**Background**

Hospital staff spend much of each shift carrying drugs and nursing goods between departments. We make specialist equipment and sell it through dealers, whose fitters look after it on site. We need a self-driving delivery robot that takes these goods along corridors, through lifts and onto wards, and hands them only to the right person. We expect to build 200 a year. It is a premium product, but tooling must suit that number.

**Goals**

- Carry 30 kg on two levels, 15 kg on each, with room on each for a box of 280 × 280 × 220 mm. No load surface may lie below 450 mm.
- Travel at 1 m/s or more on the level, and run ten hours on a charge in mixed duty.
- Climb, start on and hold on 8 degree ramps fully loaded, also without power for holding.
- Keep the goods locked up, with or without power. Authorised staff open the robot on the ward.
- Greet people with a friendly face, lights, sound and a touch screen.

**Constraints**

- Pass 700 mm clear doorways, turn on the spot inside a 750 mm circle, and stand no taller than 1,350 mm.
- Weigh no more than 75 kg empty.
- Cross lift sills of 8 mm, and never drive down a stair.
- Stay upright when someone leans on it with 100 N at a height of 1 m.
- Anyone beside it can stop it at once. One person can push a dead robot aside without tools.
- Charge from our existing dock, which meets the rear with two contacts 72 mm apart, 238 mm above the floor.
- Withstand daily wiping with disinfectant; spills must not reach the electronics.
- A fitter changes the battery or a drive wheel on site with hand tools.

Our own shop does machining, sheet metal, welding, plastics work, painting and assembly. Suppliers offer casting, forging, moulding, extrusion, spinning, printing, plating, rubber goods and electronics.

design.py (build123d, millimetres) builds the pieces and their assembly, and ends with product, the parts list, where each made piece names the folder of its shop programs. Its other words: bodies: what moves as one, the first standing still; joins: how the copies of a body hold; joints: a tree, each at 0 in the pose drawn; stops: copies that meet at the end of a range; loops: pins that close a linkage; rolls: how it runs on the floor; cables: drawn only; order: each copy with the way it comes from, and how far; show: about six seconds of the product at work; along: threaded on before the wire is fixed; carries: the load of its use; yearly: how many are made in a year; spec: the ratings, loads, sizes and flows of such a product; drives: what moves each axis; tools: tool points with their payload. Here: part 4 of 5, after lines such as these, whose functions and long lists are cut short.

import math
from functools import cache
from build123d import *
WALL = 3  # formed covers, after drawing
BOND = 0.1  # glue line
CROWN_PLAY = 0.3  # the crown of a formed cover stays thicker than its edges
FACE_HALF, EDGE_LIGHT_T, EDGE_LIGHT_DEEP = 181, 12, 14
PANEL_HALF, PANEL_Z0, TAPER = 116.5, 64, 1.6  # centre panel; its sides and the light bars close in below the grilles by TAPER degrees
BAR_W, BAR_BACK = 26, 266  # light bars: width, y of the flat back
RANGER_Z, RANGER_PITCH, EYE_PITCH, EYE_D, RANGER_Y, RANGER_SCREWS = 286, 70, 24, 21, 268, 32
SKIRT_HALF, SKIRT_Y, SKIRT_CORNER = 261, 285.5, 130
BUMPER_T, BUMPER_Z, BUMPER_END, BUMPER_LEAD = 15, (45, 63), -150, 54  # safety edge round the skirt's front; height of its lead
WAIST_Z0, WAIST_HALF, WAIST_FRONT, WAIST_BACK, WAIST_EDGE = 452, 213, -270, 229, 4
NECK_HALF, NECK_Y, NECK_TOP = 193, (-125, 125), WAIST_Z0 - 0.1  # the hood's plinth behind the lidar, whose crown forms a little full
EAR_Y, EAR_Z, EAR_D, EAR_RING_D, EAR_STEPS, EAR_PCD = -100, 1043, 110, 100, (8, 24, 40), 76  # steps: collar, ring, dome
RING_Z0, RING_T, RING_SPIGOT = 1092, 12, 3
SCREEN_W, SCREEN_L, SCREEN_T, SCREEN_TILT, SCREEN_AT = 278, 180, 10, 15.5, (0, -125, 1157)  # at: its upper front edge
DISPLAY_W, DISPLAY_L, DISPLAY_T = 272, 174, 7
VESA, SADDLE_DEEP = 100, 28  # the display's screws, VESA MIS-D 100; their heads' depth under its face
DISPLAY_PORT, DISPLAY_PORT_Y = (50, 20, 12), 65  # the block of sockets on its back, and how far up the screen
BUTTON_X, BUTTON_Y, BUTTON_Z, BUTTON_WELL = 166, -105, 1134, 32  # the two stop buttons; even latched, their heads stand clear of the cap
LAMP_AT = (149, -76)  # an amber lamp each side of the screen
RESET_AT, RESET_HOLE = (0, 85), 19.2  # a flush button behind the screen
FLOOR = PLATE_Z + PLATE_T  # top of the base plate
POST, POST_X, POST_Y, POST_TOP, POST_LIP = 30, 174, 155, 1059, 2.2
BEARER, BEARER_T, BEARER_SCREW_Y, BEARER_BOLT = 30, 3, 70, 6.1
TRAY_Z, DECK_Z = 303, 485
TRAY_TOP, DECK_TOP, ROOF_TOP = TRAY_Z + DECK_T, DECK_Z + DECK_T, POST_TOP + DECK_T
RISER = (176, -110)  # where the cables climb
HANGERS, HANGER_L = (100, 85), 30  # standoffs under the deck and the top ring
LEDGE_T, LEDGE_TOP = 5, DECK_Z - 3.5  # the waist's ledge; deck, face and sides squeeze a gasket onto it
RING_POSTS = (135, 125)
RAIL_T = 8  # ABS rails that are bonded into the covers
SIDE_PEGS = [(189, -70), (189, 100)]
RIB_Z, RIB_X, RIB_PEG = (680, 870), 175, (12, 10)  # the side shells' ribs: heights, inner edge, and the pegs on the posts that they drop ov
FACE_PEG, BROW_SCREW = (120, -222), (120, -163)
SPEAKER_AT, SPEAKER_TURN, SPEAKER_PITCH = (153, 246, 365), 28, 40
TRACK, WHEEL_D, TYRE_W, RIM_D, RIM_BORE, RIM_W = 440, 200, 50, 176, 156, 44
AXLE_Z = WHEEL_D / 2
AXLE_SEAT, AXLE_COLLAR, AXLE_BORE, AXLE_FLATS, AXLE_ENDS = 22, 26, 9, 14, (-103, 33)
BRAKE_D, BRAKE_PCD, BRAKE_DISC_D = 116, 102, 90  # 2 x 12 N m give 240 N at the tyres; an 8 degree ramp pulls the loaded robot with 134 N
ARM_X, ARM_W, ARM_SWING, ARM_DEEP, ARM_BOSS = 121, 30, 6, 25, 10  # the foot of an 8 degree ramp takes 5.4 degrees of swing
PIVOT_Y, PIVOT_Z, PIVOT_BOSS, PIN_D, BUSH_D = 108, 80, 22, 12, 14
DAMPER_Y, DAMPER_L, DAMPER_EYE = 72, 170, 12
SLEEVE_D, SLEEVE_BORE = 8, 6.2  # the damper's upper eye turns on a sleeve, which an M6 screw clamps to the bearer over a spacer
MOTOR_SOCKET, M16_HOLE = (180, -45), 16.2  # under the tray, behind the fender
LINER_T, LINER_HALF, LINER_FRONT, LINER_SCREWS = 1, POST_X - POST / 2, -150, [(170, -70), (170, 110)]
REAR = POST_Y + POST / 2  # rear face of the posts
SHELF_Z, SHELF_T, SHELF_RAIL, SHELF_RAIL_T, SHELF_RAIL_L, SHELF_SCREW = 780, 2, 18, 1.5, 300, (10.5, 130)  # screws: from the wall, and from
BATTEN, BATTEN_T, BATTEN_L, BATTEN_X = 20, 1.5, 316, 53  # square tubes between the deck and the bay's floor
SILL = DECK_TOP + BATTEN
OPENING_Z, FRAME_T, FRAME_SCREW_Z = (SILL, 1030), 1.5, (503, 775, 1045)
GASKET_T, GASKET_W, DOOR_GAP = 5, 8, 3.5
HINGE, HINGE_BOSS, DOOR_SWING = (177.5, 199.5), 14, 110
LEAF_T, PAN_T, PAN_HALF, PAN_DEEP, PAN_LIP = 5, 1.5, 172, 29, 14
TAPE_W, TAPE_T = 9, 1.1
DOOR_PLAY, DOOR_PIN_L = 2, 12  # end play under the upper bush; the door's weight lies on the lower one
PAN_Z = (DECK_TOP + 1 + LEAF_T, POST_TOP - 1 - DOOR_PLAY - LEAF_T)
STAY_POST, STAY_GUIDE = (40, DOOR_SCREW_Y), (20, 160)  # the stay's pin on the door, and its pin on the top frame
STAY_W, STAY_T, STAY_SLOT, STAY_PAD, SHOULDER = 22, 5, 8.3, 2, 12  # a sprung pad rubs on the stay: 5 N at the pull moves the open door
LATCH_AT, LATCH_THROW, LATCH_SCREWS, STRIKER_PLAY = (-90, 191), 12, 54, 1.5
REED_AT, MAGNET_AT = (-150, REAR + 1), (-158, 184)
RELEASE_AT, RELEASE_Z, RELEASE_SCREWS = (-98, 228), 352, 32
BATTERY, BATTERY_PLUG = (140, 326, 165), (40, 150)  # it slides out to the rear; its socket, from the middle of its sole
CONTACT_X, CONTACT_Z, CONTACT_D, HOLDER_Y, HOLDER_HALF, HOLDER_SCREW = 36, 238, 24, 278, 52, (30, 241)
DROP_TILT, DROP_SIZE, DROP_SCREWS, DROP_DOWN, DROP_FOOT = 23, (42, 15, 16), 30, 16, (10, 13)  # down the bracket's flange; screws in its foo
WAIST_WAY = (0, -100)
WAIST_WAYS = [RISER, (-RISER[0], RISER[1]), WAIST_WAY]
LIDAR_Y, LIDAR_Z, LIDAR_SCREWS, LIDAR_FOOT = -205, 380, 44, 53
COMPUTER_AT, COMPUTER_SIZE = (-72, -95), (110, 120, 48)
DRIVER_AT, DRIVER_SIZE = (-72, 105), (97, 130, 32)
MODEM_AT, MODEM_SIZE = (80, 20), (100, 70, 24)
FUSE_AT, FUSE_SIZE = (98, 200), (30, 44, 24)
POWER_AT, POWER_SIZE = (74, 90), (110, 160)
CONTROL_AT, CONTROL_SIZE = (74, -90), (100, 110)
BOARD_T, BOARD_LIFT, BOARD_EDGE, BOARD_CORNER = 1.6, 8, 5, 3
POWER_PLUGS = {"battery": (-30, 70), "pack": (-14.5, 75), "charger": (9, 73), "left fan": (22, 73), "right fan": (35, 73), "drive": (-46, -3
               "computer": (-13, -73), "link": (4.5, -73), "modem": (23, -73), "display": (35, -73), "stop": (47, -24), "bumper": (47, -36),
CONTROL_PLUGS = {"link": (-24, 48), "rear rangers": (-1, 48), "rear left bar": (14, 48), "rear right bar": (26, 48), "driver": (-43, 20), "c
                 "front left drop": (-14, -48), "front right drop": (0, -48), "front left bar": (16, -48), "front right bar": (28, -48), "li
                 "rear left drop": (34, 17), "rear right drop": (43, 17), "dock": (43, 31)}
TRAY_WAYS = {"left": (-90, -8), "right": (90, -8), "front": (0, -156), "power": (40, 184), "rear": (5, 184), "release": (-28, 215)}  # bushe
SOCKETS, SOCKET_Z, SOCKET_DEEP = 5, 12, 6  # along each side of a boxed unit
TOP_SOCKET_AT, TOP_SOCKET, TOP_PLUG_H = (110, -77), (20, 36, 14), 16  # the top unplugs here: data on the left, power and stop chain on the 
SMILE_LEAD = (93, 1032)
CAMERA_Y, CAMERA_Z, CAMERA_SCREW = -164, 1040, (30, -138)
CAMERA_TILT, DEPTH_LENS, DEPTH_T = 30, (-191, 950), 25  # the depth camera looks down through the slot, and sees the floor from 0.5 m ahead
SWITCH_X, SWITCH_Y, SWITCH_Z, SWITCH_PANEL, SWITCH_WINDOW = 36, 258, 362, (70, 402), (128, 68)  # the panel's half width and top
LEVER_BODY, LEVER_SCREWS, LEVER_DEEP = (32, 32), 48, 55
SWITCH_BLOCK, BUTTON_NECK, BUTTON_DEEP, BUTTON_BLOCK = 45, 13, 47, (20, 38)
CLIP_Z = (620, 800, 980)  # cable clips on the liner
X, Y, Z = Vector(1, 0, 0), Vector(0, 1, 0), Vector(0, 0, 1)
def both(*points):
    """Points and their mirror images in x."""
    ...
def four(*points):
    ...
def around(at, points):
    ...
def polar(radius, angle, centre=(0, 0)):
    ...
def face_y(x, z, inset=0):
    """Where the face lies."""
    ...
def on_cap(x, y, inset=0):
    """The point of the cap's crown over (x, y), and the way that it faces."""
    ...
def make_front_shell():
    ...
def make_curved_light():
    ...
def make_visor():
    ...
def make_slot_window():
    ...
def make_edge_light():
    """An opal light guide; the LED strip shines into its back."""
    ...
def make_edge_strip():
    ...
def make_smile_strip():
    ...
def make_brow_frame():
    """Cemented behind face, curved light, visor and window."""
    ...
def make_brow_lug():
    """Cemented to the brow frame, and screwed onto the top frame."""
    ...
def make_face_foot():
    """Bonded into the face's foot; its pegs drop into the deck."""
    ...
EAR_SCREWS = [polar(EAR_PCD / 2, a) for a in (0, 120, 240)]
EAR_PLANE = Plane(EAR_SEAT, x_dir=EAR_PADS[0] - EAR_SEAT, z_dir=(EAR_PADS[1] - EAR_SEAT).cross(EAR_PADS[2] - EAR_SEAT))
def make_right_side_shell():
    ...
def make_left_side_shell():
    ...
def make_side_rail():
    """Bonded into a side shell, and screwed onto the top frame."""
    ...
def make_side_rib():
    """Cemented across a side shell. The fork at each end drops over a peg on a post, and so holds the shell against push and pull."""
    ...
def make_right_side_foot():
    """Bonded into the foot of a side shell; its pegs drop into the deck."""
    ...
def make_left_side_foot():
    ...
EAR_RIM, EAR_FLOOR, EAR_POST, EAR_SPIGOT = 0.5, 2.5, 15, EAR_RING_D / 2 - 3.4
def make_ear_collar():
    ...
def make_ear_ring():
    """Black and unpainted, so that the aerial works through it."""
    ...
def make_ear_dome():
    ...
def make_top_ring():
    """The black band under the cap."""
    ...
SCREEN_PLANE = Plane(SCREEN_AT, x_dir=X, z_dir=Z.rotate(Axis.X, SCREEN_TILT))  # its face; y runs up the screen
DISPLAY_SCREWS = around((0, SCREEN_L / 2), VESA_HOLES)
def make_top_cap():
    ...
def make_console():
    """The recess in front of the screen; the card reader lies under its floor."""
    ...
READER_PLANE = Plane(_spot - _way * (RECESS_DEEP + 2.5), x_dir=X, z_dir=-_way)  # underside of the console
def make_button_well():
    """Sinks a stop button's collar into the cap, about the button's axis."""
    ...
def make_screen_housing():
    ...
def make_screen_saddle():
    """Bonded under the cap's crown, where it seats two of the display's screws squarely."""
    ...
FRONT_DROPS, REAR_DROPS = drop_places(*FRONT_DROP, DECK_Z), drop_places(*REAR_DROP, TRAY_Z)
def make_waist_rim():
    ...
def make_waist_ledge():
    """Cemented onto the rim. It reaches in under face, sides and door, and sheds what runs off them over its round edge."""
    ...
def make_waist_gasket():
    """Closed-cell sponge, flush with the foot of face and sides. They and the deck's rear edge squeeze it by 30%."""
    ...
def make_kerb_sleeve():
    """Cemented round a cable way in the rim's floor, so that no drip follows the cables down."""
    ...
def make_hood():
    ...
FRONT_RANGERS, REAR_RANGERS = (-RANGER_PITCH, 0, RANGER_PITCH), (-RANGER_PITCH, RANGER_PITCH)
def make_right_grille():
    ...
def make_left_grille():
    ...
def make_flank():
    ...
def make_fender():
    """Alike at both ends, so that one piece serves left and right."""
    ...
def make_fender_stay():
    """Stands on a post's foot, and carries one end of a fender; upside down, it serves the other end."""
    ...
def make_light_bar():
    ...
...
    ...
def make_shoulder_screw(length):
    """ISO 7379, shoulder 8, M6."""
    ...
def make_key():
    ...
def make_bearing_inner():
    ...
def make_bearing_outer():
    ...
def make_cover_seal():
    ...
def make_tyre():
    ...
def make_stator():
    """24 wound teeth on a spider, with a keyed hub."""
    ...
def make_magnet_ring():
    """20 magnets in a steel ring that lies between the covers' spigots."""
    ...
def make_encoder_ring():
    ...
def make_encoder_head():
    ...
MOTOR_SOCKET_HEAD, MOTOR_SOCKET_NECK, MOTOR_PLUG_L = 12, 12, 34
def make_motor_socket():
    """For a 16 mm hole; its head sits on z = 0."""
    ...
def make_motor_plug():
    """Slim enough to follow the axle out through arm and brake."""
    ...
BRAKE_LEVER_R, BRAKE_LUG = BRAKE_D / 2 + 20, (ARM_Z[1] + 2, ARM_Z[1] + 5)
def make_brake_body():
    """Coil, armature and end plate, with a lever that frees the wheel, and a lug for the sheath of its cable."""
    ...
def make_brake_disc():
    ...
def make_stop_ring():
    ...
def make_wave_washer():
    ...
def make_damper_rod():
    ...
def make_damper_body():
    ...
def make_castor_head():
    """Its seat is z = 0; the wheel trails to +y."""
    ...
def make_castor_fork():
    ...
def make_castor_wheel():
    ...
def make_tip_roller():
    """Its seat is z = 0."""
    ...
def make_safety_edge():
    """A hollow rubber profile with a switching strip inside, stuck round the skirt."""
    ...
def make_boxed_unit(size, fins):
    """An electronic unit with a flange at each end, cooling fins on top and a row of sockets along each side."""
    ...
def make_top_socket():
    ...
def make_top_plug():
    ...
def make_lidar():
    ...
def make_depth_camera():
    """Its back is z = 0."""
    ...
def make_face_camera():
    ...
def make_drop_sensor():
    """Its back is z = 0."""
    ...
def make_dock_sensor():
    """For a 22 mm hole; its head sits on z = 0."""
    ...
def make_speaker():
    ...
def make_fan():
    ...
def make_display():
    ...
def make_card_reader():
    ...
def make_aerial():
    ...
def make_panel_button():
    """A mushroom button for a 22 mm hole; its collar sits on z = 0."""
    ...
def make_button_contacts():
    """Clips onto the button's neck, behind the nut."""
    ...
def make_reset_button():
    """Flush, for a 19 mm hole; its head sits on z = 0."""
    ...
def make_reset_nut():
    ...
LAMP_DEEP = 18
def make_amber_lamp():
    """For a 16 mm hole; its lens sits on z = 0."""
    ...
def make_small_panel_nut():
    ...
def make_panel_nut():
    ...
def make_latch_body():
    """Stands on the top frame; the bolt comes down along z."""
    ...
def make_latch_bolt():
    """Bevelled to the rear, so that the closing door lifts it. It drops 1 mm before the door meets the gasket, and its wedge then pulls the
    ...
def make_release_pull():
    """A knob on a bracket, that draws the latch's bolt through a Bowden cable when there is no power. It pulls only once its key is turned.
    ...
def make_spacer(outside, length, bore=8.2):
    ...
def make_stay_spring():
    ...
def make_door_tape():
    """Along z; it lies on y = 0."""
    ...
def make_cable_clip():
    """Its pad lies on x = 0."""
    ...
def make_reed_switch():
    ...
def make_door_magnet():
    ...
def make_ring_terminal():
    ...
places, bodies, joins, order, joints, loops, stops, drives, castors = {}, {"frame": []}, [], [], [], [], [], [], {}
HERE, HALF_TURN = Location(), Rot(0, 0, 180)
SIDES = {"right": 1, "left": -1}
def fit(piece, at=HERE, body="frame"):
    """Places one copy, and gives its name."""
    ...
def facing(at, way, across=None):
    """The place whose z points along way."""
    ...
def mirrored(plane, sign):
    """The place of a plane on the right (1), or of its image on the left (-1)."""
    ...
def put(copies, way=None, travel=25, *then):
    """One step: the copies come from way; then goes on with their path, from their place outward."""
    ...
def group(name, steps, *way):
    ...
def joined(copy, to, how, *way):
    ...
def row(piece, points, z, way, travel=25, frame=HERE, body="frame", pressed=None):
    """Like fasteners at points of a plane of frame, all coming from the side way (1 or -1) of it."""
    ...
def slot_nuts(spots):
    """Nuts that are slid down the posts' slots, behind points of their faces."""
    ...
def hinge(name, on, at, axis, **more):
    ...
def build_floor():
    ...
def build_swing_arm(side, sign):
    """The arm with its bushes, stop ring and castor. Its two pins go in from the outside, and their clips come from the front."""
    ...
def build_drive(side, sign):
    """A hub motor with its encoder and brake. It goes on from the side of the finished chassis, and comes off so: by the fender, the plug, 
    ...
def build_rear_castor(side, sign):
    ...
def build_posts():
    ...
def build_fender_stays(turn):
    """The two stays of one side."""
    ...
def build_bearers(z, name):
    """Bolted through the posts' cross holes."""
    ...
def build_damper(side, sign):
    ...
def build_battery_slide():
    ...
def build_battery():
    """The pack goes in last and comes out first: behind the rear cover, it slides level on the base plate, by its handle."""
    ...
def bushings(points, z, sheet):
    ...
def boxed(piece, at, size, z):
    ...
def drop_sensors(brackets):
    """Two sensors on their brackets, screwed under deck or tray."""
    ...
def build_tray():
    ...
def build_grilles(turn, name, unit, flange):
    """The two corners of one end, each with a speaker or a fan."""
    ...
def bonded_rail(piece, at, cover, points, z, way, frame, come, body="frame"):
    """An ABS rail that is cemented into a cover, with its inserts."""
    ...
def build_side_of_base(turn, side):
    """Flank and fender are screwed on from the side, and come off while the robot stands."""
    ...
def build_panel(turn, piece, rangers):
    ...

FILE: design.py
def build_waist():
    hangers, rim, ledge = four(HANGERS), fit("Waist rim"), fit("Waist ledge", Pos(0, 0, LEDGE_TOP - LEDGE_T))
    steps = [put(fit("Hood")), put(rim, Z), put([fit("Standoff", Pos(x, y, WAIST_Z0 + WALL)) for x, y in hangers], Z), row("Screw M4x12", hangers, NECK_TOP - WALL, -1)]
    steps += [joined(fit("Kerb sleeve", Pos(x, y, WAIST_Z0 + WALL + BOND)), rim, "glue", Z) for x, y in WAIST_WAYS]
    steps += [joined(ledge, rim, "glue", Z), joined(fit("Waist gasket", Pos(0, 0, LEDGE_TOP)), ledge, "glue", Z)]
    deck = fit("Deck", Pos(0, 0, DECK_Z))
    parts = [put(deck), row("Clinch nut M4", both(*LINER_SCREWS), DECK_Z, -1, pressed=deck), bushings(both(RISER), DECK_TOP, deck),
             joined(fit("Door bush", facing((*HINGE, DECK_TOP), -Z)), deck, "press", Z), *drop_sensors(FRONT_DROPS)]
    steps = group("waist", steps, Z, 700) + build_bearers(DECK_Z, "upper") + group("deck", parts, Z, 650)
    return steps + [row("Screw M5x10", BEARER_SCREWS, DECK_TOP, 1), row("Screw M4x10", hangers, DECK_TOP, 1)]


def liner_screws(z, way):
    return [put([fit("Screw M4x8", facing((sign * x, y, z), way)) for x, y in LINER_SCREWS], way, 15, X * sign * 60) for sign in (1, -1)]


def build_cargo_bay():
    walls = [fit("Liner side"), fit("Liner side", Pos(0, 0, DECK_TOP + POST_TOP) * Rot(0, 180, 0))]
    front = fit("Liner front", facing((0, LINER_FRONT, 0), -Y))
    parts = [put(front), *[joined(wall, front, "weld", Y) for wall in walls]]  # spot welds, as for the rails, and the seams sealed with silicone
    floor = fit("Liner floor", Pos(0, 0, SILL))
    joins.extend([floor, wall, "weld"] for wall in (front, *walls))
    parts += [put(floor, -Z, 40), *[joined(fit("Floor batten", Pos(x, (LINER_FRONT + REAR) / 2, SILL - BATTEN / 2)), floor, "glue", -Z) for x in (BATTEN_X, -BATTEN_X)]]
    for wall, sign in zip(walls, (1, -1)):
        at = Pos(sign * (LINER_HALF - LINER_T), sum(SHELF_Y) / 2, SHELF_Z - SHELF_T) * Rot(0, 0, 90 - 90 * sign)
        rail = fit("Shelf rail", at)
        joins.append([rail, wall, "weld"])
        parts += group(rail.lower(), [put(rail), row("Clinch nut M4", RAIL_NUTS, -SHELF_RAIL_T, -1, 10, at, pressed=rail)], X * -sign)
    steps = group("liner", parts, Z, 600) + liner_screws(DECK_TOP + LINER_T, Z)
    for wall, sign in zip(walls, (1, -1)):
        steps += [joined(fit("Cable clip", Pos(sign * LINER_HALF, RISER[1], z) * Rot(0, 0, 90 - 90 * sign)), wall, "glue", X * sign, 40) for z in CLIP_Z]
    steps += [put(fit("Shelf", Pos(0, 0, SHELF_Z)), Z, 2, Y * 360), row("Screw M4x8", SHELF_SCREWS, SHELF_Z, 1, 15)]
    spots = [(Vector(x, REAR, z), Y) for z in FRAME_SCREW_Z for x in (POST_X, -POST_X)]
    steps += [slot_nuts(spots[k:k + 2]) for k in (0, 2, 4)]
    frame = fit("Door frame", facing((0, REAR + FRAME_T, 0), -Y))
    steps += [put(frame, Y, 3, Z * 600), put([fit("Screw M5x8", facing(at + Y * FRAME_T, Y)) for at, _ in spots], Y, 15)]
    return steps + [joined(fit("Door gasket", facing((0, REAR + FRAME_T + GASKET_T, 0), -Y)), frame, "glue", Y, 60)]


def build_rib_pegs():
    """On the faces of the posts that look at each other along a side."""
    steps = []
    for z in RIB_Z:
        for sign, end in four((1, 1)):
            at, way, out = Vector(sign * POST_X, end * (POST_Y - POST / 2), z), Y * -end, X * sign * 40
            steps += [slot_nuts([(at, way)]), put(fit("Rib peg", facing(at, way)), way, 5, out), put(fit("Screw M5x16", facing(at + way * RIB_PEG[1], way)), way, 20, out)]
    return steps


def build_door():
    low, high = PAN_Z
    skin, pan = fit("Door skin", body="door"), fit("Door pan", body="door")
    steps = [put(skin), joined(fit("Door pull", body="door"), skin, "glue", -Y)]
    for z, face, way in ((low + PAN_T, low + PAN_T, -1), (high - PAN_T - RAIL_T, high - PAN_T, 1)):
        steps += bonded_rail("Door rib", Pos(0, 0, z), skin, DOOR_SCREWS, face, way, HERE, -Y, "door")
    along = (LIP[1] - LIP[0]).normalized()
    lip = Plane(LIP[1] - along * (TAPE_W / 2 + 0.5) + Z.cross(along) * PAN_T + Z * (low + high) / 2, x_dir=along, z_dir=Z)
    tapes = [fit("Door tape", at, "door") for at in (lip.location, mirrored(lip, -1) * Rot(180, 0, 0))]
    joins.extend([tape, other, "glue"] for tape in tapes for other in (pan, skin))
    steps += group("door pan", [put(pan), row("Clinch nut M6", [STAY_POST], high - PAN_T, -1, body="door", pressed=pan), put(tapes, Y, 10)], -Y, 50)
    steps.append(row("Screw M4x8", DOOR_SCREWS[:2], low, -1, body="door"))
    for z, way in ((low - LEAF_T, -1), (high, 1)):
        leaf = fit("Hinge leaf", Pos(0, 0, z), "door")
        pin = fit("Door pin", Pos(*HINGE, z if way > 0 else low - DOOR_PIN_L), "door")
        steps += group(leaf.lower(), [put(leaf), joined(pin, leaf, "press", Z * way, 15)], Z * way, 25)
    steps += [put(fit("Striker", Pos(0, 0, high), "door"), Z), row("Screw M4x12", DOOR_SCREWS, high + LEAF_T, 1, body="door"), row("Screw M4x12", DOOR_SCREWS[2:], low - LEAF_T, -1, body="door")]
    steps += [joined(fit("Door magnet", Pos(*MAGNET_AT, high), "door"), pan, "glue", Z), put(fit("Stay spacer", Pos(*STAY_POST, high + LEAF_T), "door"), Z)]
    hinge("door", "frame", (*HINGE, DECK_TOP), -Z, range=[0, DOOR_SWING], after={"latch": LATCH_THROW}, holds_by=["Stay pad-1", "Door stay-1"])
    stops.append({"joint": "door", "at": 0, "between": [pan, "Door gasket-1"]})
    return group("door", steps, Z, 8, Y * 80)


def build_roof():
    roof = fit("Top frame", Pos(0, 0, POST_TOP))
    parts = [put(roof), row("Clinch nut M4", ROOF_NUTS, POST_TOP, -1, pressed=roof), bushings(both(RISER), ROOF_TOP, roof),
             row("Clinch nut M4", both(*LINER_SCREWS), ROOF_TOP, 1, pressed=roof), joined(fit("Door bush", Pos(*HINGE, POST_TOP)), roof, "press", -Z)]
    eye, along = Vector(*STAY_POST, ROOF_TOP), stay_line(0).normalized()
    stay, guide = fit("Door stay", facing(eye, Z, along), "stay"), fit("Shoulder screw 8x12", Pos(*STAY_GUIDE, ROOF_TOP))
    parts += [put(stay, Z), put(fit("Stay pad", Pos(*STAY_GUIDE, ROOF_TOP + STAY_T)), Z), put(fit("Stay spring", Pos(*STAY_GUIDE, ROOF_TOP + STAY_T + STAY_PAD)), Z)]
    parts += [put(guide, Z, 30), put(fit("Lock nut M6", facing((*STAY_GUIDE, POST_TOP), -Z)), -Z, 15)]
    hinge("stay", "door", eye, Z, range=[0, math.ceil(DOOR_SWING - along.get_angle(stay_line(DOOR_SWING)))])
    loops.append({"between": ["stay", "frame"], "type": "slot", "at": (*STAY_GUIDE, ROOF_TOP), "axis": (0, 0, 1), "along": tuple(along)})
    stops.append({"joint": "door", "at": DOOR_SWING, "between": [stay, guide]})
    steps = group("top frame", parts, Z, 60) + [row("Screw M8x20", four((POST_X, POST_Y)), ROOF_TOP, 1), *liner_screws(POST_TOP - LINER_T, -Z)]
    steps.append(put(fit("Shoulder screw 8x12", Pos(*STAY_POST, PAN_Z[1] + LEAF_T), "door"), Z, 30))
    at = Pos(*LATCH_AT, ROOF_TOP)
    latch = [fit("Latch body", at), fit("Latch bolt", at, "latch")]
    joints.append({"name": "latch", "type": "slide", "on": "frame", "moves": "latch", "at": tuple(at.position), "axis": (0, 0, 1), "range": [0, LATCH_THROW]})
    drives.append({"joint": "latch", "by": latch, "rated": 40, "peak": 60, "speed": 35})
    steps += [put(latch, Z), row("Screw M4x8", LATCH_HOLES, ROOF_TOP + 2, 1, 60), joined(fit("Reed switch", Pos(*REED_AT, ROOF_TOP)), roof, "glue", Z)]
    steps += boxed("Modem", MODEM_AT, MODEM_SIZE, ROOF_TOP)
    for at in both(TOP_SOCKET_AT):
        steps += boxed("Top socket", at, TOP_SOCKET, ROOF_TOP)
    web = facing((0, CAMERA_Y, 0), -Y)
    cameras = [put(fit("Camera bracket")), put(fit("Depth camera", DEPTH_SEAT.location), DEPTH_SEAT.z_dir), row("Screw M3x6", DEPTH_SCREWS, -2, -1, 10, DEPTH_SEAT.location),
               put(fit("Face camera", web * Pos(0, CAMERA_Z, 0)), -Y), row("Screw M3x6", FACE_CAMERA_SCREWS, -2, -1, frame=web)]
    return steps + group("cameras", cameras, Z, 5, -Y * 80) + [row("Screw M4x8", both(CAMERA_SCREW), ROOF_TOP + 2, 1)]


def build_face():
    face, smile, brow = fit("Front shell"), fit("Curved light"), fit("Brow frame")
    steps = [put(brow), *[joined(copy, brow, "glue", -Y) for copy in (face, smile, fit("Visor"), fit("Slot window"))]]
    steps += [joined(fit("Smile LED strip"), smile, "glue", Y), joined(fit("Face foot"), face, "glue", Y)]
    steps += [joined(fit("Brow lug", at), brow, "glue", Y) for at in (Pos(0, 0, ROOF_TOP), Pos(0, 0, ROOF_TOP + RAIL_T) * Rot(0, 180, 0))]
    for x, out in ((FACE_HALF + BOND, X), (-FACE_HALF - BOND - EDGE_LIGHT_T, -X)):
        light = fit("Edge light", Pos(x, 0, 0))
        steps += [joined(light, face, "glue", out), joined(fit("Edge LED strip", Pos(x, 0, 0)), light, "glue", Y)]
    return group("face", steps, Z, 7, -Y * 120) + [row("Screw M4x16", both(BROW_SCREW), ROOF_TOP + RAIL_T, 1)]


def build_side(side, sign):
    out = X * sign
    shell = fit(f"{side.title()} side shell")
    ear = mirrored(EAR_PLANE.offset(CROWN_PLAY), sign)
    rail = fit("Side rail", Pos(0, 0, ROOF_TOP) if sign > 0 else Pos(0, 0, ROOF_TOP + RAIL_T) * Rot(0, 180, 0))
    way, collar = Plane(ear).z_dir, fit("Ear collar", ear)
    steps = [put(shell), joined(rail, shell, "glue", -out), joined(fit(f"{side.title()} side foot"), shell, "glue", -out), put(collar, way), joined(fit("Aerial", ear), collar, "glue", way),
             put(fit("Ear ring", ear), way), put(fit("Ear dome", ear), way, 40), row("Tapping screw 2.9x25", EAR_SCREWS, -WALL - CROWN_PLAY, -1, 30, ear)]
    steps += [joined(fit("Side rib", Pos(0, 0, z - sign * RAIL_T / 2) * Rot(0, 90 - 90 * sign, 0)), shell, "glue", -out) for z in RIB_Z]
    return group(f"{side} side", steps, Z, (RIB_PEG[0] + RAIL_T) / 2 + 1, out * 80) + [row("Screw M4x16", [(sign * x, y) for x, y in SIDE_PEGS], ROOF_TOP + RAIL_T, 1)]


def build_top():
    cap, ring, console, housing = fit("Top cap"), fit("Top ring", Pos(0, 0, RING_Z0)), fit("Console"), fit("Screen housing")
    steps = [put(cap), joined(console, cap, "glue", -Z, 50), joined(fit("Card reader", READER_PLANE.offset(BOND).location), console, "glue", READER_PLANE.z_dir)]
    for x, y in both((BUTTON_X, BUTTON_Y)):
        at = Vector(x, y, BUTTON_Z)
        steps += [joined(fit("Button well", Pos(x, 0, 0)), cap, "glue", -Z, 60), put(fit("Stop button", Pos(at)), Z, 80), put(fit("Panel nut", facing(at - Z * 2, -Z)), -Z, 45),
                  put(fit("Stop button contacts", Pos(at)), -Z, 30)]
    spot, way = on_cap(*RESET_AT)
    steps += [put(fit("Reset button", facing(spot + way * CROWN_PLAY / 2, way)), way, 35), put(fit("Reset nut", facing(spot - way * (WALL + BOND), -way)), -way, 30)]
    for spot, way in (on_cap(*at) for at in both(LAMP_AT)):
        steps += [put(fit("Amber lamp", facing(spot + way * CROWN_PLAY / 2, way)), way, 35), put(fit("Panel nut M16", facing(spot - way * (WALL + BOND), -way)), -way)]
    steps += [joined(housing, cap, "glue", Z), *[joined(fit("Screen saddle", Pos(x, 0, 0)), cap, "glue", -Z) for x in (VESA / 2, -VESA / 2)]]
    steps += [put(fit("Display", SCREEN_PLANE.location * Pos(0, SCREEN_L / 2, 0)), SCREEN_PLANE.z_dir), row("Screw M4x25", DISPLAY_SCREWS, -SADDLE_DEEP, -1, 30, SCREEN_PLANE.location)]
    legs = four(RING_POSTS)
    band = [put(ring), row("Insert", legs, RING_Z0, -1, 12, pressed=ring), put([fit("Stud standoff", Pos(x, y, ROOF_TOP)) for x, y in legs], -Z, 15)]
    joins.append([ring, cap, "glue"])
    screws = put([fit("Screw M4x10", facing((x, y, POST_TOP), -Z)) for x, y in legs], -Z, 60, Y * 400)
    door_open = {"aside": dict.fromkeys(bodies["door"], (0, 500, 0))}
    plugs = [joined(fit("Top plug", Pos(*at, ROOF_TOP)), f"Top socket-{k}", "snap", Z) for k, at in enumerate(both(TOP_SOCKET_AT), 1)]  # plugged in while the top is held over its place
    return plugs + group("top", steps + group("top ring", band, -Z, 50), Z, 150) + [screws | door_open]


BOARD_Z = TRAY_Z + BOARD_LIFT + 2
# Every screw of the frame and the running gear that has no lock nut gets medium threadlocker, as do the castors' stems; the shoulder screws are tightened to 3 N m.
# The dampers' upper screws are tightened to 9 N m, and the posts' cross bolts, whose nuts bear on the lips of a slot, to 4 N m.
order += build_floor()
for side, sign in SIDES.items():
    order += build_swing_arm(side, sign)
order += build_posts() + build_fender_stays(HERE) + build_fender_stays(HALF_TURN) + build_bearers(TRAY_Z, "lower")
for side, sign in SIDES.items():
    order += build_rear_castor(side, sign) + build_damper(side, sign)
order += build_battery_slide() + build_tray()
order += build_grilles(HERE, "front", "Speaker", ("Tapping screw 2.9x9.5", 2)) + build_grilles(HALF_TURN, "rear", "Fan", ("Tapping screw 2.9x16", 10))
order += build_waist() + build_cargo_bay() + build_rib_pegs() + build_door() + build_roof() + build_face()
for side, sign in SIDES.items():
    order += build_side(side, sign)
order += build_top()
for side, sign in SIDES.items():
    order += build_drive(side, sign)
order += build_panel(HERE, "Centre panel", FRONT_RANGERS) + build_side_of_base(HERE, "right") + build_side_of_base(HALF_TURN, "left")
order += build_battery() + build_panel(HALF_TURN, "Service cover", REAR_RANGERS)


# ================================================================ wiring
# Battery rail, 25.6 V, 20 A (30 A peak): battery, 30 A main fuse, main switch, power board.
# Charging, 7 A: contacts, a 10 A fuse, two diodes, and a lead of its own to the main fuse. It joins ahead of the main switch, so a robot that is switched off is dead on its dock, and still charges.
# Drive rail, 25.6 V, 16 A (27 A peak, which the driver is set to draw at most): through two 30 A relays in series to the servo driver. The second closes once a resistor has charged the driver.
#   Each motor has three leads of 2.5 mm2 (10 A rated, 29 A peak), and one for its Hall sensors and encoder; all four end in one plug under the tray.
# Stop chain, two channels: each stop button has a contact in the relays' feed and one in their return; the brake release lies in the feed too.
#   When it opens, both relays drop, and a force-guided relay breaks the brakes' supply and the driver's enable lead. Only the reset button picks it up again.
#   The controller reads the chain and the voltage behind each relay, and does not start with a welded contact.
# Safety edge, normally closed: it feeds the driver's forward limit input. Pressed or cut, it makes the driver stop at once and refuse to go ahead; the robot can still back off, and needs no reset.
#   The controller reads the edge too, and drops the second relay and the brakes if the wheels go on.
# Brakes, 1 A each to lift, then held at 10 V by a transistor on the power board. They are fed ahead of the second relay, so that the driver cannot keep them lifted. The release lever lifts both by Bowden cables, and stays set.
# Computer rail, 12 V, 3 A, from a converter on the power board: computer, display and the two amber lamps. The computer feeds lidar, cameras, card reader and speakers.
# Service rail, 12 V, 3 A, from a second converter: modem, fans and, through the link cable, the controller board, whose transistors switch latch and lights.
# Sensor rail, 5 V, 1 A, from the controller board: rangers (one serial chain at each end, divided down to 3 V), drop sensors and dock sensor.
# The door's reed switch and the latch's bolt contact have an input each; the robot sets off only when both are closed.
# CAN runs from the computer by way of the controller board and the servo driver to the battery. Each drop sensor is a node on it, with its own plug and address, and sends its range 100 times a second.
#   At the crest of a ramp the range grows by under 10 mm a reading; at a 150 mm step it jumps by 380. A jump, a lost echo or three missing readings make the controller drop the second relay and the brakes.
#   They stop the robot within 420 mm from full speed, plus the brakes' delay; the motors alone would need 1020 mm.
# Draw: 54 W for the 12 V and 5 V rails, 12 W for brakes and relays, and 25 W on average for the wheels.
# The controller's limits: 1.2 m/s ahead, 0.5 m/s on a ramp, 0.3 m/s in reverse, 0.8 m/s2.
cables = []
UNITS = {"computer": (COMPUTER_AT, COMPUTER_SIZE, TRAY_TOP), "driver": (DRIVER_AT, DRIVER_SIZE, TRAY_TOP), "modem": (MODEM_AT, MODEM_SIZE, ROOF_TOP)}
BOARDS = {"power": (POWER_AT, POWER_PLUGS), "control": (CONTROL_AT, CONTROL_PLUGS)}
WAYS = TRAY_WAYS | {"waist": WAIST_WAY, "right riser": RISER, "left riser": (-RISER[0], RISER[1])}
BEND, ROOF_LANE = 3.6, ROOF_TOP + 20  # bend radius in diameters; height of the runs under the cap
RED, GREY, BLUE, YELLOW, ORANGE = "#b3261e rubber", "grey rubber", "#2a5db0 rubber", "#d8b400 rubber", "#e07a1f rubber"
BOWDEN = 7  # bend radius of a Bowden cable, in diameters


def lead(d, *points, colour="black rubber", arm=None, riding=0, bend=BEND):
    """A cable in straight runs between points, with round bends; the first points, as many as are riding, move with arm."""
    line = [Vector(p) for p in points]
    runs = [b - a for a, b in zip(line, line[1:])]
    ways = [run.normalized() for run in runs]
    back = [0, *[bend * d * math.tan(math.radians(a.get_angle(b)) / 2) for a, b in zip(ways, ways[1:])], 0]
    through = []
    for k, (run, way) in enumerate(zip(runs, ways)):
        body, share = arm if k + 1 < riding else "frame", min(run.length / (back[k] + back[k + 1] + 1e-9), 1)
        ends = [line[k] + way * back[k] * share, line[k + 1] - way * back[k + 1] * share]
        if (ends[1] - ends[0]).length < 1:
            ends = ends[-1:] if k else ends[:1]
        through += [[body, [round(v, 2) for v in at], [round(v, 3) for v in way]] for at in ends]
    cables.append({"d": d, "finish": colour, "through": through})


def plug(board, name, lane, shift=(0, 0)):
    """From an upright plug of a board up to a lane."""
    at, plugs = BOARDS[board]
    x, y = around(at, around(plugs[name], [shift]))[0]
    return [(x, y, BOARD_Z + BOARD_T), (x, y, lane)]


def socket(unit, side, k, lane=None, reach=24, shift=0):
    """Out of a socket of a boxed unit, counted from the front, and up to a lane."""
    (x, y), (w, l, _), z = UNITS[unit]
    y += (k - (SOCKETS - 1) / 2) * l / SOCKETS + shift
    out = x + side * (w / 2 - SOCKET_DEEP + reach)
    return [(x + side * (w / 2 - SOCKET_DEEP), y, z + SOCKET_Z), (out, y, z + SOCKET_Z)] + ([(out, y, lane)] if lane else [])


def way(name, k, *heights):
    """Up or down through a bushing, in one of six places round its middle, or in the middle."""
    return [(*polar(5.2 * (k < 6), 60 * k, WAYS[name]), z) for z in heights]


def wire_supply():
    fuse, (middle, high) = TRAY_TOP + FUSE_SIZE[2], BATTERY_PLUG
    pack = lambda dx, place, lane: [(middle + dx, BATTERY[1] / 2 + 14, FLOOR + high), (middle + dx, 214, FLOOR + high), (middle + dx, 214, 232), *way("power", place, 268, lane)]
    pole = lambda side, out: (SWITCH_X + side * (SWITCH_BLOCK / 2 + out), SWITCH_Y - BUTTON_NECK - SWITCH_BLOCK / 2 - 6 * side, SWITCH_Z)
    lead(4.5, *pack(12, 0, 358), (FUSE_AT[0], FUSE_AT[1] - 14, 358), (FUSE_AT[0], FUSE_AT[1] - 14, fuse), colour=RED)
    lead(4.5, (FUSE_AT[0], pole(1, 0)[1], fuse), pole(1, FUSE_AT[0] - SWITCH_X - SWITCH_BLOCK / 2), pole(1, 0), colour=RED)
    lead(4.5, *[(FUSE_AT[0] + 8, pole(1, 0)[1], z) for z in (fuse, 350)], *plug("power", "pack", 350, (2.5, 0))[::-1], colour=RED)  # charging
    inlet = plug("power", "battery", SWITCH_Z, (3.6, 0))[::-1]
    lead(4.5, pole(-1, 0), pole(-1, 24), (pole(-1, 24)[0], *inlet[0][1:]), *inlet, colour=RED)
    lead(4.5, *pack(0, 2, 348), *plug("power", "battery", 348, (-3.6, 0))[::-1])
    lead(3, *pack(-12, 3, 374), *socket("driver", -1, 4, 374)[::-1], colour=BLUE)
    for sign, k, colour in ((1, 1, RED), (-1, 4, "black rubber")):  # the charging leads run under the tray, over the battery's way
        x, y = sign * CONTACT_X, HOLDER_Y - 11.5
        lead(3, (x, y, CONTACT_Z + 19), (x, y, 271), (12 + 4 * sign, 222, 271), *way("power", k, 276 + 3 * sign, 340), *plug("power", "charger", 340, (2.5 * sign, 0))[::-1], colour=colour)
        lead(4.5, *plug("power", "drive", 356, (0, 3.6 * sign)), *socket("driver", 1, 2 + (sign > 0), 356, 22)[::-1], colour=colour)
    lead(3, *plug("power", "enable", 368), *socket("driver", -1, 2, 368)[::-1], colour=YELLOW)
    lead(4, *plug("power", "computer", 364), *socket("computer", 1, 4, 364)[::-1])
    lead(5, *plug("power", "link", 340), *plug("control", "link", 340)[::-1], colour=GREY)
    lead(3, *socket("computer", 1, 3, 346), *plug("control", "computer", 346)[::-1], colour=BLUE)
    lead(3, *plug("control", "driver", 351), *socket("driver", 1, 4, 351, 36)[::-1], colour=BLUE)
    y = SWITCH_Y - LEVER_DEEP
    lead(3, (-SWITCH_X, y, SWITCH_Z), (-SWITCH_X, y - 25, SWITCH_Z), (-SWITCH_X, y - 45, 394), *plug("power", "release", 394)[::-1], colour=YELLOW)


def wire_drive(side, sign):
    """Three motor leads and the sensor lead leave side by side through the hollow axle, and loop up to their plug; from its socket four more go on to the driver."""
    arm, hub, apart = f"{side} arm", TRACK / 2, 1.6
    for k, (across, up) in enumerate(((-1, 1), (-1, -1), (1, 1), (1, -1))):
        sensor, entry, x, lane = k == 3, hub - (10.5 if up > 0 else 7), 102 - 2 * across, 377 + 3 * k
        start = [(hub + 12, 31), (entry, 31)] if sensor else [(entry, 46)]
        inside = [(sign * u, across * apart, AXLE_Z + r) for u, r in start + [(entry, up * apart), (x, up * apart)]]
        loop = [(sign * x, -56 + 2 * up, AXLE_Z + up * apart), (sign * x, -72 + 2 * up, AXLE_Z + 60), (sign * x, -56 + 2 * up, 215 + 2 * across)]
        pin = lambda z: (sign * (MOTOR_SOCKET[0] - across * apart), MOTOR_SOCKET[1] + up * apart, z)
        ends = socket("driver", sign, 1, lane, 29) if sensor else socket("driver", sign, 0, lane, 22, 5 * (k - 1))
        d, colour = (3, GREY) if sensor else (2.7, ORANGE)
        lead(d, *inside, *loop, pin(loop[-1][2]), pin(TRAY_Z - MOTOR_SOCKET_HEAD - MOTOR_PLUG_L), colour=colour, arm=arm, riding=len(inside) + 1)
        lead(d, pin(TRAY_Z + MOTOR_SOCKET_NECK), pin(lane), *ends[::-1], colour=colour)
    x = sign * (ARM_X + ARM_W + 9)
    lead(3.5, (x, *polar(BRAKE_D / 2, 135, (0, AXLE_Z))), (x, *polar(90, 135, (0, AXLE_Z))), (x, -85, 205), (sign * 120, -60, 252), *way(side, 6, 252, 358), *plug("power", f"{side} brake", 358)[::-1], arm=arm, riding=2)
    z = AXLE_Z + BRAKE_LEVER_R
    lead(4, (sign * (hub + BRAKE_LUG[0]), 0, z), (sign * 92, 0, z), (sign * 86, 60, 238), (sign * 60, 130, 256 + 3 * sign), *way("release", 3 - sign, 256 + 3 * sign, SWITCH_Z - LEVER_BODY[1] / 2), arm=arm, riding=2, bend=BOWDEN)

def wire_base():
    lead(4, (-20, LIDAR_Y + 30, LIDAR_Z + 17), (-20, LIDAR_Y + 52, LIDAR_Z + 17), *socket("computer", 1, 0, LIDAR_Z + 17)[::-1])
    for side, sign in SIDES.items():
        for name, end in (("Speaker", -1), ("Fan", 1)):
            seat = next(Plane(at) for at in places[name] if at.position.X * sign > 0)
            back = 26 if end < 0 else 10
            target = socket("computer", 1, 1 + (sign > 0), 404, 22) if end < 0 else plug("power", f"{side} fan", 398)
            lead(2.5, seat.from_local_coords((0, 0, back)), seat.from_local_coords((0, 0, back + 20)), seat.from_local_coords((target[-1][2] - SPEAKER_AT[2], 0, back + 20)), *target[::-1])
        for name, end, lane in (("front", -1, 352), ("rear", 1, 388)):  # each lead to a cover hangs in a loop, so that the cover can be set aside and unplugged
            x, k = sign * (PANEL_HALF + 11), 1.5 - 1.5 * sign
            loop = [(x, end * (BAR_BACK - 2), 236), (x, end * 240, 236), (x, end * 240, 160), (sign * 108, end * 205, 160), (sign * 100, end * 190, 266)]
            lead(2.5, *loop, *way(name, k, 266, lane + 2 * sign), *plug("control", f"{name} {side} bar", lane + 2 * sign)[::-1])
        sensors = [Plane(at) for at in places["Drop sensor"] if at.position.X * sign > 0]
        for seat in sensors:
            inward, front = seat.x_dir * (-sign if seat.x_dir.X > 0 else sign), seat.origin.Y < 0
            start = seat.origin + seat.z_dir * DROP_SIZE[2] / 2 + inward * DROP_SIZE[0] / 2
            drip = [(sign * 70, -150, WAIST_Z0 + 6), (sign * 28, -116, DECK_Z - 7)]  # a low loop, ahead of the kerb
            name, route, lane = ("front", drip + way("waist", 1.5 - 1.5 * sign, DECK_Z - 7, 410), 410) if front else ("rear", way("rear", 1.5 - 0.5 * sign, start.Z - 8, 380), 380)
            lead(3, start, start + inward * 16, *route, *plug("control", f"{name} {side} drop", lane)[::-1], colour=GREY)
    for name, end, rangers, lane in (("front", -1, FRONT_RANGERS, 336), ("rear", 1, REAR_RANGERS, 384)):
        y, x = end * (RANGER_Y - 5.5), rangers[-1] + 22
        for a, b in zip(rangers, rangers[1:]):
            lead(3, (a + 22, y, RANGER_Z), (b - 22, y, RANGER_Z), colour=GREY)
        loop = [(x, y, RANGER_Z), (x + 16, y, RANGER_Z), (x + 16, end * 245, 170), (94, end * 205, 170), (94, end * 184, 260)]
        lead(3, *loop, *way(name, 5, 260, lane), *plug("control", f"{name} rangers", lane)[::-1], colour=GREY)
    lead(3, (0, HOLDER_Y - BUTTON_NECK, CONTACT_Z), *way("rear", 6, CONTACT_Z, 376), *plug("control", "dock", 376)[::-1], colour=GREY)
    for x, lane in ((1.2, 389), (-1.2, 392)):  # the safety edge's two cores
        y = WAYS["front"][1]
        lead(2.2, (x, -SKIRT_Y, BUMPER_LEAD), (x, -250, BUMPER_LEAD), (x, -200, 250), (x, y, 250), (x, y, lane), *plug("power", "bumper", lane, (0, -x))[::-1], colour=YELLOW)


def wire_top():
    """Data climbs beside the left front post, and power beside the right one."""
    data = lambda k, place: socket("computer", -1, k, 400 - 6 * k, 26) + way("left riser", place, 400 - 6 * k, ROOF_LANE)
    power = lambda board, name, place, lane: plug(board, name, lane) + way("right riser", place, lane, ROOF_LANE)
    inlet = lambda sign, dy: [(sign * (TOP_SOCKET_AT[0] + TOP_SOCKET[0] / 2 + out), TOP_SOCKET_AT[1] + dy, ROOF_TOP + 6) for out in (16, 0)]
    camera = DEPTH_SEAT.from_local_coords((-45, 0, DEPTH_T / 2))
    lead(3.5, *data(0, 4), (-150, -100, ROOF_LANE), (-64, -140, ROOF_LANE), (-64, camera.Y, ROOF_LANE), (-64, camera.Y, camera.Z), camera)
    lead(3, *data(1, 5), (-150, -94, ROOF_LANE), (-52, -132, ROOF_LANE), (-52, CAMERA_Y - 7, ROOF_LANE), (-52, CAMERA_Y - 7, CAMERA_Z), (-16, CAMERA_Y - 7, CAMERA_Z))
    lead(3, *data(2, 0), *inlet(-1, -8))  # card reader
    lead(5, *data(3, 1), *inlet(-1, 6))  # display
    lead(4.5, *data(4, 2), (-160, -50, ROOF_LANE), (0, -50, ROOF_LANE - 8), *socket("modem", -1, 0, reach=36)[::-1], colour=BLUE)
    lead(3.5, *power("power", "modem", 1, 404), (156, -70, ROOF_LANE - 8), *socket("modem", 1, 0, reach=32)[::-1])
    lead(3.5, *power("power", "display", 2, 410), *inlet(1, 10))
    lead(4, *power("power", "stop", 3, 374), *inlet(1, -10), colour=YELLOW)
    lead(3, *power("power", "reset", 6, 368), *inlet(1, 0), colour=BLUE)
    round_stay = lambda k: [(110, -104 - k, ROOF_LANE - 8), (-130, -104 - k, ROOF_LANE - 8), (-146 - k, -30, ROOF_LANE - 8), (-146 - k, 140, ROOF_LANE - 8)]  # clear of the door's stay
    latch = lambda out, high: (LATCH_AT[0] - 19 - out, LATCH_AT[1], ROOF_TOP + high)
    lead(3.5, *power("control", "latch", 0, 350), *round_stay(0), latch(22, 12), latch(0, 12))  # five cores: supply, command and bolt contact
    lead(2.5, *power("control", "door", 5, 356), *round_stay(4)[:-1], (REED_AT[0], 130, ROOF_TOP + 3), (REED_AT[0], REED_AT[1] - 6, ROOF_TOP + 3), colour=GREY)
    x, y = RELEASE_AT
    lead(3, (x, y - 8, RELEASE_Z), (x, 110, RELEASE_Z), (x, -10, 410), *way("left riser", 6, 410, ROOF_LANE), (-176, 40, ROOF_LANE), latch(50, 22), latch(0, 22), bend=BOWDEN)  # the door's release
    strip, x = lambda z: face_y(FACE_HALF + 2, z, EDGE_LIGHT_DEEP + 2), FACE_HALF + EDGE_LIGHT_T / 2
    lead(2.5, *plug("control", "lights", 344), *way("right riser", 4, 344, 520), (195, -132, 545), (195, -174, 562), (x, strip(562), 562))
    for sign in (1, -1):
        u, z = SMILE_LEAD
        lead(2.5, (sign * (FACE_HALF + 1), strip(1045) - 1, 1045), (sign * 150, strip(1045) - 1, 1045), (sign * u, -176, z), (sign * u, face_y(u, z, WALL + BOND + 2), z))
        ear = next(Plane(at) for at in places["Aerial"] if at.position.X * sign > 0)
        riser = way("left riser", 3, EAR_Z + 4, ROOF_LANE + 3) if sign < 0 else way("right riser", 4, EAR_Z + 4, ROOF_LANE + 3)
        lead(2, ear.from_local_coords((0, 0, EAR_FLOOR + BOND)), ear.from_local_coords((0, 0, -10)), *riser, (MODEM_AT[0] + sign * 56, -92, ROOF_LANE + 3), *socket("modem", sign, 2, reach=22)[::-1])


def wire_cap():
    """Each lead from the top's two plugs lies in a loop under the cap, long enough for the top to be held 150 mm up and unplugged."""
    (x, y), foot = TOP_SOCKET_AT, ROOF_TOP + TOP_SOCKET[2] + TOP_PLUG_H

    def loop(sign, dx, dy, rise, far, back):
        """Up from a plug, to the rear as far as far, and across to back."""
        u, z = sign * (x + dx), foot + rise
        return [(u, y + dy, foot), (u, y + dy, z), (u, far, z), (back, far, z)]

    for sign, d in ((-1, 5), (1, 3.5)):
        port = [SCREEN_PLANE.from_local_coords((sign * 12, DISPLAY_PORT_Y, -DISPLAY_T - DISPLAY_PORT[2] - out)) for out in (45, 0)]
        lead(d, *loop(sign, -3, 10, 20, 50, sign * 12), *port)
    reader, reset = Plane(places["Card reader"][0]), Plane(places["Reset button"][0])
    lead(3, *loop(-1, 3, -8, 28, 20, -70), reader.from_local_coords((-70, 0, 3)), reader.from_local_coords((-35, 0, 3)))
    lead(3, *loop(1, -3, 0, 28, 150, 0), reset.from_local_coords((0, 0, -56)), reset.from_local_coords((0, 0, -30)), colour=BLUE)
    side, rear, z = BUTTON_X - BUTTON_BLOCK[0] / 2, BUTTON_Y + BUTTON_BLOCK[1] / 2, BUTTON_Z - BUTTON_DEEP + 9
    lead(4, *loop(1, 3, 10, 20, 50, BUTTON_X), (BUTTON_X, rear + 25, z), (BUTTON_X, rear, z), colour=YELLOW)
    lead(4, (side, BUTTON_Y + 5, z), (-side, BUTTON_Y + 5, z), colour=YELLOW)  # both channels go on through the second button
    right, left = [[Plane(at).from_local_coords((0, dy, -LAMP_DEEP - out)) for dy in (3, -3) for out in (14, 0)] for at in places["Amber lamp"]]
    lead(2.5, *loop(1, 3, 0, 32, 30, LAMP_AT[0]), *right[:2])
    lead(2.5, right[3], right[2], (x, y - 12, right[2].Z), (-x, y - 12, left[2].Z), *left[2:])


wire_supply()
for side, sign in SIDES.items():
    wire_drive(side, sign)
wire_base()
wire_top()
wire_cap()

if __name__ == "__main__":
    assembly = Compound(children=[
        places["Base plate"][0] * make_base_plate(),  # Base plate-1
        places["Skirt"][0] * make_skirt(),  # Skirt-1
        *[at * make_button_screw(4, 8) for at in places["Screw M4x8"]],  # Screw M4x8
        *[at * make_dowel(5, 10) for at in places["Bracket dowel"]],  # Bracket dowel
        *[at * make_tip_roller() for at in places["Anti-tip roller"]],  # Anti-tip roller
        places["Safety edge"][0] * make_safety_edge(),  # Safety edge-1
        *[at * make_pivot_bracket() for at in places["Pivot bracket"]],  # Pivot bracket
        *[at * make_button_screw(5, 10) for at in places["Screw M5x10"]],  # Screw M5x10
        *[at * make_drop_bracket() for at in places["Drop bracket"]],  # Drop bracket
        *[at * make_drop_sensor() for at in places["Drop sensor"]],  # Drop sensor
        *[at * make_button_screw(3, 6) for at in places["Screw M3x6"]],  # Screw M3x6
        places["Contact holder"][0] * make_contact_holder(),  # Contact holder-1
        *[at * make_insert() for at in places["Insert"]],  # Insert
        *[at * make_charging_contact() for at in places["Charging contact"]],  # Charging contact
        places["Dock sensor"][0] * make_dock_sensor(),  # Dock sensor-1
        *[at * make_thin_nut() for at in places["Thin nut"]],  # Thin nut
        *[at * make_ring_terminal() for at in places["Ring terminal"]],  # Ring terminal
        *[at * make_lock_nut(6) for at in places["Lock nut M6"]],  # Lock nut M6
        *[at * make_button_screw(4, 10) for at in places["Screw M4x10"]],  # Screw M4x10
        places["Right castor bracket"][0] * make_right_castor_bracket(),  # Right castor bracket-1
        places["Left castor bracket"][0] * make_left_castor_bracket(),  # Left castor bracket-1
        *[at * make_lock_nut(12) for at in places["Lock nut M12"]],  # Lock nut M12
        *[at * make_castor_head() for at in places["Castor head"]],  # Castor head
        *[at * make_castor_fork() for at in places["Castor fork"]],  # Castor fork
        *[at * make_castor_wheel() for at in places["Castor wheel"]],  # Castor wheel
        *[at * make_button_screw(8, 20) for at in places["Screw M8x20"]],  # Screw M8x20
        *[at * make_post_foot() for at in places["Post foot"]],  # Post foot
        *[at * make_post() for at in places["Post"]],  # Post
        *[at * make_axle() for at in places["Axle"]],  # Axle
        *[at * make_stator() for at in places["Motor stator"]],  # Motor stator
        *[at * make_wheel_rim() for at in places["Wheel rim"]],  # Wheel rim
        *[at * make_magnet_ring() for at in places["Motor magnet ring"]],  # Motor magnet ring
        *[at * make_lead_grommet() for at in places["Lead grommet"]],  # Lead grommet
        *[at * make_flanged_bush(8, AXLE_BORE, 13, 7) for at in places["Lead bushing"]],  # Lead bushing
        *[at * make_key() for at in places["Key"]],  # Key
        *[at * make_encoder_head() for at in places["Encoder head"]],  # Encoder head
        *[at * make_motor_socket() for at in places["Motor socket"]],  # Motor socket
        *[at * make_motor_plug() for at in places["Motor plug"]],  # Motor plug
        *[at * make_small_panel_nut() for at in places["Panel nut M16"]],  # Panel nut M16
        *[at * make_button_screw(3, 8) for at in places["Screw M3x8"]],  # Screw M3x8
        *[at * make_hub_cover() for at in places["Hub cover"]],  # Hub cover
        *[at * make_bearing_inner() for at in places["Bearing inner ring"]],  # Bearing inner ring
        *[at * make_bearing_outer() for at in places["Bearing outer ring"]],  # Bearing outer ring
        *[at * make_wave_washer() for at in places["Wave washer"]],  # Wave washer
        *[at * make_cover_seal() for at in places["Cover seal"]],  # Cover seal
        *[at * make_encoder_ring() for at in places["Encoder ring"]],  # Encoder ring
        *[at * make_tyre() for at in places["Tyre"]],  # Tyre
        *[at * make_button_screw(4, 12) for at in places["Screw M4x12"]],  # Screw M4x12
        *[at * make_brake_body() for at in places["Brake body"]],  # Brake body
        *[at * make_brake_disc() for at in places["Brake disc"]],  # Brake disc
        *[at * make_swing_arm() for at in places["Swing arm"]],  # Swing arm
        *[at * make_flanged_bush(PIN_D, BUSH_D, 20, 12) for at in places["Arm bush"]],  # Arm bush
        *[at * make_cap_screw(5, 40) for at in places["Cap screw M5x40"]],  # Cap screw M5x40
        *[at * make_axle_clamp() for at in places["Axle clamp"]],  # Axle clamp
        *[at * make_cap_screw(6, 25) for at in places["Cap screw M6x25"]],  # Cap screw M6x25
        *[at * make_stop_ring() for at in places["Stop ring"]],  # Stop ring
        *[at * make_pivot_pin() for at in places["Pivot pin"]],  # Pivot pin
        *[at * make_e_clip() for at in places["E-clip"]],  # E-clip
        *[at * make_slot_nut() for at in places["Slot nut"]],  # Slot nut
        *[at * make_bearer() for at in places["Bearer"]],  # Bearer
        *[at * make_flange_nut() for at in places["Flange nut"]],  # Flange nut
        *[at * make_cap_screw(6, 45) for at in places["Cap screw M6x45"]],  # Cap screw M6x45
        *[at * make_clinch_nut(5) for at in places["Clinch nut M5"]],  # Clinch nut M5
        *[at * make_damper_body() for at in places["Damper body"]],  # Damper body
        *[at * make_damper_rod() for at in places["Damper rod"]],  # Damper rod
        *[at * make_spacer(14, BEARER_X - BEARER / 2 - ARM_X, SLEEVE_BORE) for at in places["Damper spacer"]],  # Damper spacer
        *[at * make_spacer(SLEEVE_D, DAMPER_EYE, SLEEVE_BORE) for at in places["Damper sleeve"]],  # Damper sleeve
        *[at * make_shoulder_screw(12) for at in places["Shoulder screw 8x12"]],  # Shoulder screw 8x12
        *[at * make_cap_screw(6, 35) for at in places["Cap screw M6x35"]],  # Cap screw M6x35
        places["Tray"][0] * make_tray(),  # Tray-1
        *[at * make_clinch_standoff() for at in places["Clinch standoff"]],  # Clinch standoff
        *[at * make_clinch_nut(4) for at in places["Clinch nut M4"]],  # Clinch nut M4
        *[at * make_snap_bushing() for at in places["Snap bushing"]],  # Snap bushing
        places["Computer"][0] * make_boxed_unit(COMPUTER_SIZE, 12),  # Computer-1
        places["Servo driver"][0] * make_boxed_unit(DRIVER_SIZE, 10),  # Servo driver-1
        places["Main fuse"][0] * make_boxed_unit(FUSE_SIZE, 0),  # Main fuse-1
        places["Release pull"][0] * make_release_pull(),  # Release pull-1
        places["Power board"][0] * make_power_board(),  # Power board-1
        places["Controller board"][0] * make_controller_board(),  # Controller board-1
        places["Lidar stand"][0] * make_lidar_stand(),  # Lidar stand-1
        places["Lidar"][0] * make_lidar(),  # Lidar-1
        *[at * make_right_grille() for at in places["Right grille"]],  # Right grille
        *[at * make_speaker() for at in places["Speaker"]],  # Speaker
        *[at * make_tapping_screw(9.5) for at in places["Tapping screw 2.9x9.5"]],  # Tapping screw 2.9x9.5
        *[at * make_left_grille() for at in places["Left grille"]],  # Left grille
        *[at * make_fan() for at in places["Fan"]],  # Fan
        *[at * make_tapping_screw(16) for at in places["Tapping screw 2.9x16"]],  # Tapping screw 2.9x16
        places["Hood"][0] * make_hood(),  # Hood-1
        places["Waist rim"][0] * make_waist_rim(),  # Waist rim-1
        places["Waist ledge"][0] * make_waist_ledge(),  # Waist ledge-1
        places["Waist gasket"][0] * make_waist_gasket(),  # Waist gasket-1
        *[at * make_kerb_sleeve() for at in places["Kerb sleeve"]],  # Kerb sleeve
        *[at * make_standoff() for at in places["Standoff"]],  # Standoff
        places["Deck"][0] * make_deck(),  # Deck-1
        *[at * make_flanged_bush(6, 8, 12, 4) for at in places["Door bush"]],  # Door bush
        *[at * make_liner_side() for at in places["Liner side"]],  # Liner side
        places["Liner front"][0] * make_liner_front(),  # Liner front-1
        places["Liner floor"][0] * make_liner_floor(),  # Liner floor-1
        *[at * make_floor_batten() for at in places["Floor batten"]],  # Floor batten
        *[at * make_shelf_rail() for at in places["Shelf rail"]],  # Shelf rail
        *[at * make_cable_clip() for at in places["Cable clip"]],  # Cable clip
        places["Shelf"][0] * make_shelf(),  # Shelf-1
        places["Door frame"][0] * make_door_frame(),  # Door frame-1
        *[at * make_button_screw(5, 8) for at in places["Screw M5x8"]],  # Screw M5x8
        places["Door gasket"][0] * make_door_gasket(),  # Door gasket-1
        places["Door skin"][0] * make_door_skin(),  # Door skin-1
        places["Door pan"][0] * make_door_pan(),  # Door pan-1
        places["Door pull"][0] * make_door_pull(),  # Door pull-1
        *[at * make_door_rib() for at in places["Door rib"]],  # Door rib
        *[at * make_door_tape() for at in places["Door tape"]],  # Door tape
        places["Clinch nut M6"][0] * make_clinch_nut(6),  # Clinch nut M6-1
        *[at * make_hinge_leaf() for at in places["Hinge leaf"]],  # Hinge leaf
        *[at * make_dowel(6, DOOR_PIN_L) for at in places["Door pin"]],  # Door pin
        places["Striker"][0] * make_striker(),  # Striker-1
        places["Door magnet"][0] * make_door_magnet(),  # Door magnet-1
        places["Stay spacer"][0] * make_spacer(14, ROOF_TOP - PAN_Z[1] - LEAF_T),  # Stay spacer-1
        places["Top frame"][0] * make_top_frame(),  # Top frame-1
        places["Door stay"][0] * make_door_stay(),  # Door stay-1
        places["Stay pad"][0] * make_spacer(16, STAY_PAD),  # Stay pad-1
        places["Stay spring"][0] * make_stay_spring(),  # Stay spring-1
        places["Latch body"][0] * make_latch_body(),  # Latch body-1
        places["Latch bolt"][0] * make_latch_bolt(),  # Latch bolt-1
        places["Reed switch"][0] * make_reed_switch(),  # Reed switch-1
        places["Modem"][0] * make_boxed_unit(MODEM_SIZE, 8),  # Modem-1
        places["Camera bracket"][0] * make_camera_bracket(),  # Camera bracket-1
        places["Depth camera"][0] * make_depth_camera(),  # Depth camera-1
        places["Face camera"][0] * make_face_camera(),  # Face camera-1
        places["Front shell"][0] * make_front_shell(),  # Front shell-1
        places["Curved light"][0] * make_curved_light(),  # Curved light-1
        places["Brow frame"][0] * make_brow_frame(),  # Brow frame-1
        places["Visor"][0] * make_visor(),  # Visor-1
        places["Slot window"][0] * make_slot_window(),  # Slot window-1
        places["Smile LED strip"][0] * make_smile_strip(),  # Smile LED strip-1
        places["Face foot"][0] * make_face_foot(),  # Face foot-1
        *[at * make_brow_lug() for at in places["Brow lug"]],  # Brow lug
        *[at * make_edge_light() for at in places["Edge light"]],  # Edge light
        *[at * make_edge_strip() for at in places["Edge LED strip"]],  # Edge LED strip
        *[at * make_button_screw(4, 16) for at in places["Screw M4x16"]],  # Screw M4x16
        places["Right side shell"][0] * make_right_side_shell(),  # Right side shell-1
        *[at * make_side_rail() for at in places["Side rail"]],  # Side rail
        *[at * make_side_rib() for at in places["Side rib"]],  # Side rib
        *[at * make_spacer(*RIB_PEG, 5.2) for at in places["Rib peg"]],  # Rib peg
        *[at * make_button_screw(5, 16) for at in places["Screw M5x16"]],  # Screw M5x16
        *[at * make_ear_collar() for at in places["Ear collar"]],  # Ear collar
        places["Right side foot"][0] * make_right_side_foot(),  # Right side foot-1
        *[at * make_aerial() for at in places["Aerial"]],  # Aerial
        *[at * make_ear_ring() for at in places["Ear ring"]],  # Ear ring
        *[at * make_ear_dome() for at in places["Ear dome"]],  # Ear dome
        *[at * make_tapping_screw(25) for at in places["Tapping screw 2.9x25"]],  # Tapping screw 2.9x25
        places["Left side shell"][0] * make_left_side_shell(),  # Left side shell-1
        places["Left side foot"][0] * make_left_side_foot(),  # Left side foot-1
        places["Top cap"][0] * make_top_cap(),  # Top cap-1
        places["Top ring"][0] * make_top_ring(),  # Top ring-1
        places["Console"][0] * make_console(),  # Console-1
        places["Screen housing"][0] * make_screen_housing(),  # Screen housing-1
        places["Card reader"][0] * make_card_reader(),  # Card reader-1
        *[at * make_button_well() for at in places["Button well"]],  # Button well
        *[at * make_panel_button() for at in places["Stop button"]],  # Stop button
        *[at * make_panel_nut() for at in places["Panel nut"]],  # Panel nut
        *[at * make_button_contacts() for at in places["Stop button contacts"]],  # Stop button contacts
        places["Reset button"][0] * make_reset_button(),  # Reset button-1
        places["Reset nut"][0] * make_reset_nut(),  # Reset nut-1
        places["Display"][0] * make_display(),  # Display-1
        *[at * make_screen_saddle() for at in places["Screen saddle"]],  # Screen saddle
        *[at * make_button_screw(4, 25) for at in places["Screw M4x25"]],  # Screw M4x25
        *[at * make_amber_lamp() for at in places["Amber lamp"]],  # Amber lamp
        *[at * make_top_socket() for at in places["Top socket"]],  # Top socket
        *[at * make_top_plug() for at in places["Top plug"]],  # Top plug
        *[at * make_stud_standoff() for at in places["Stud standoff"]],  # Stud standoff
        *[at * make_flank() for at in places["Flank"]],  # Flank
        *[at * make_fender() for at in places["Fender"]],  # Fender
        *[at * make_fender_stay() for at in places["Fender stay"]],  # Fender stay
        *[at * make_light_bar() for at in places["Light bar"]],  # Light bar
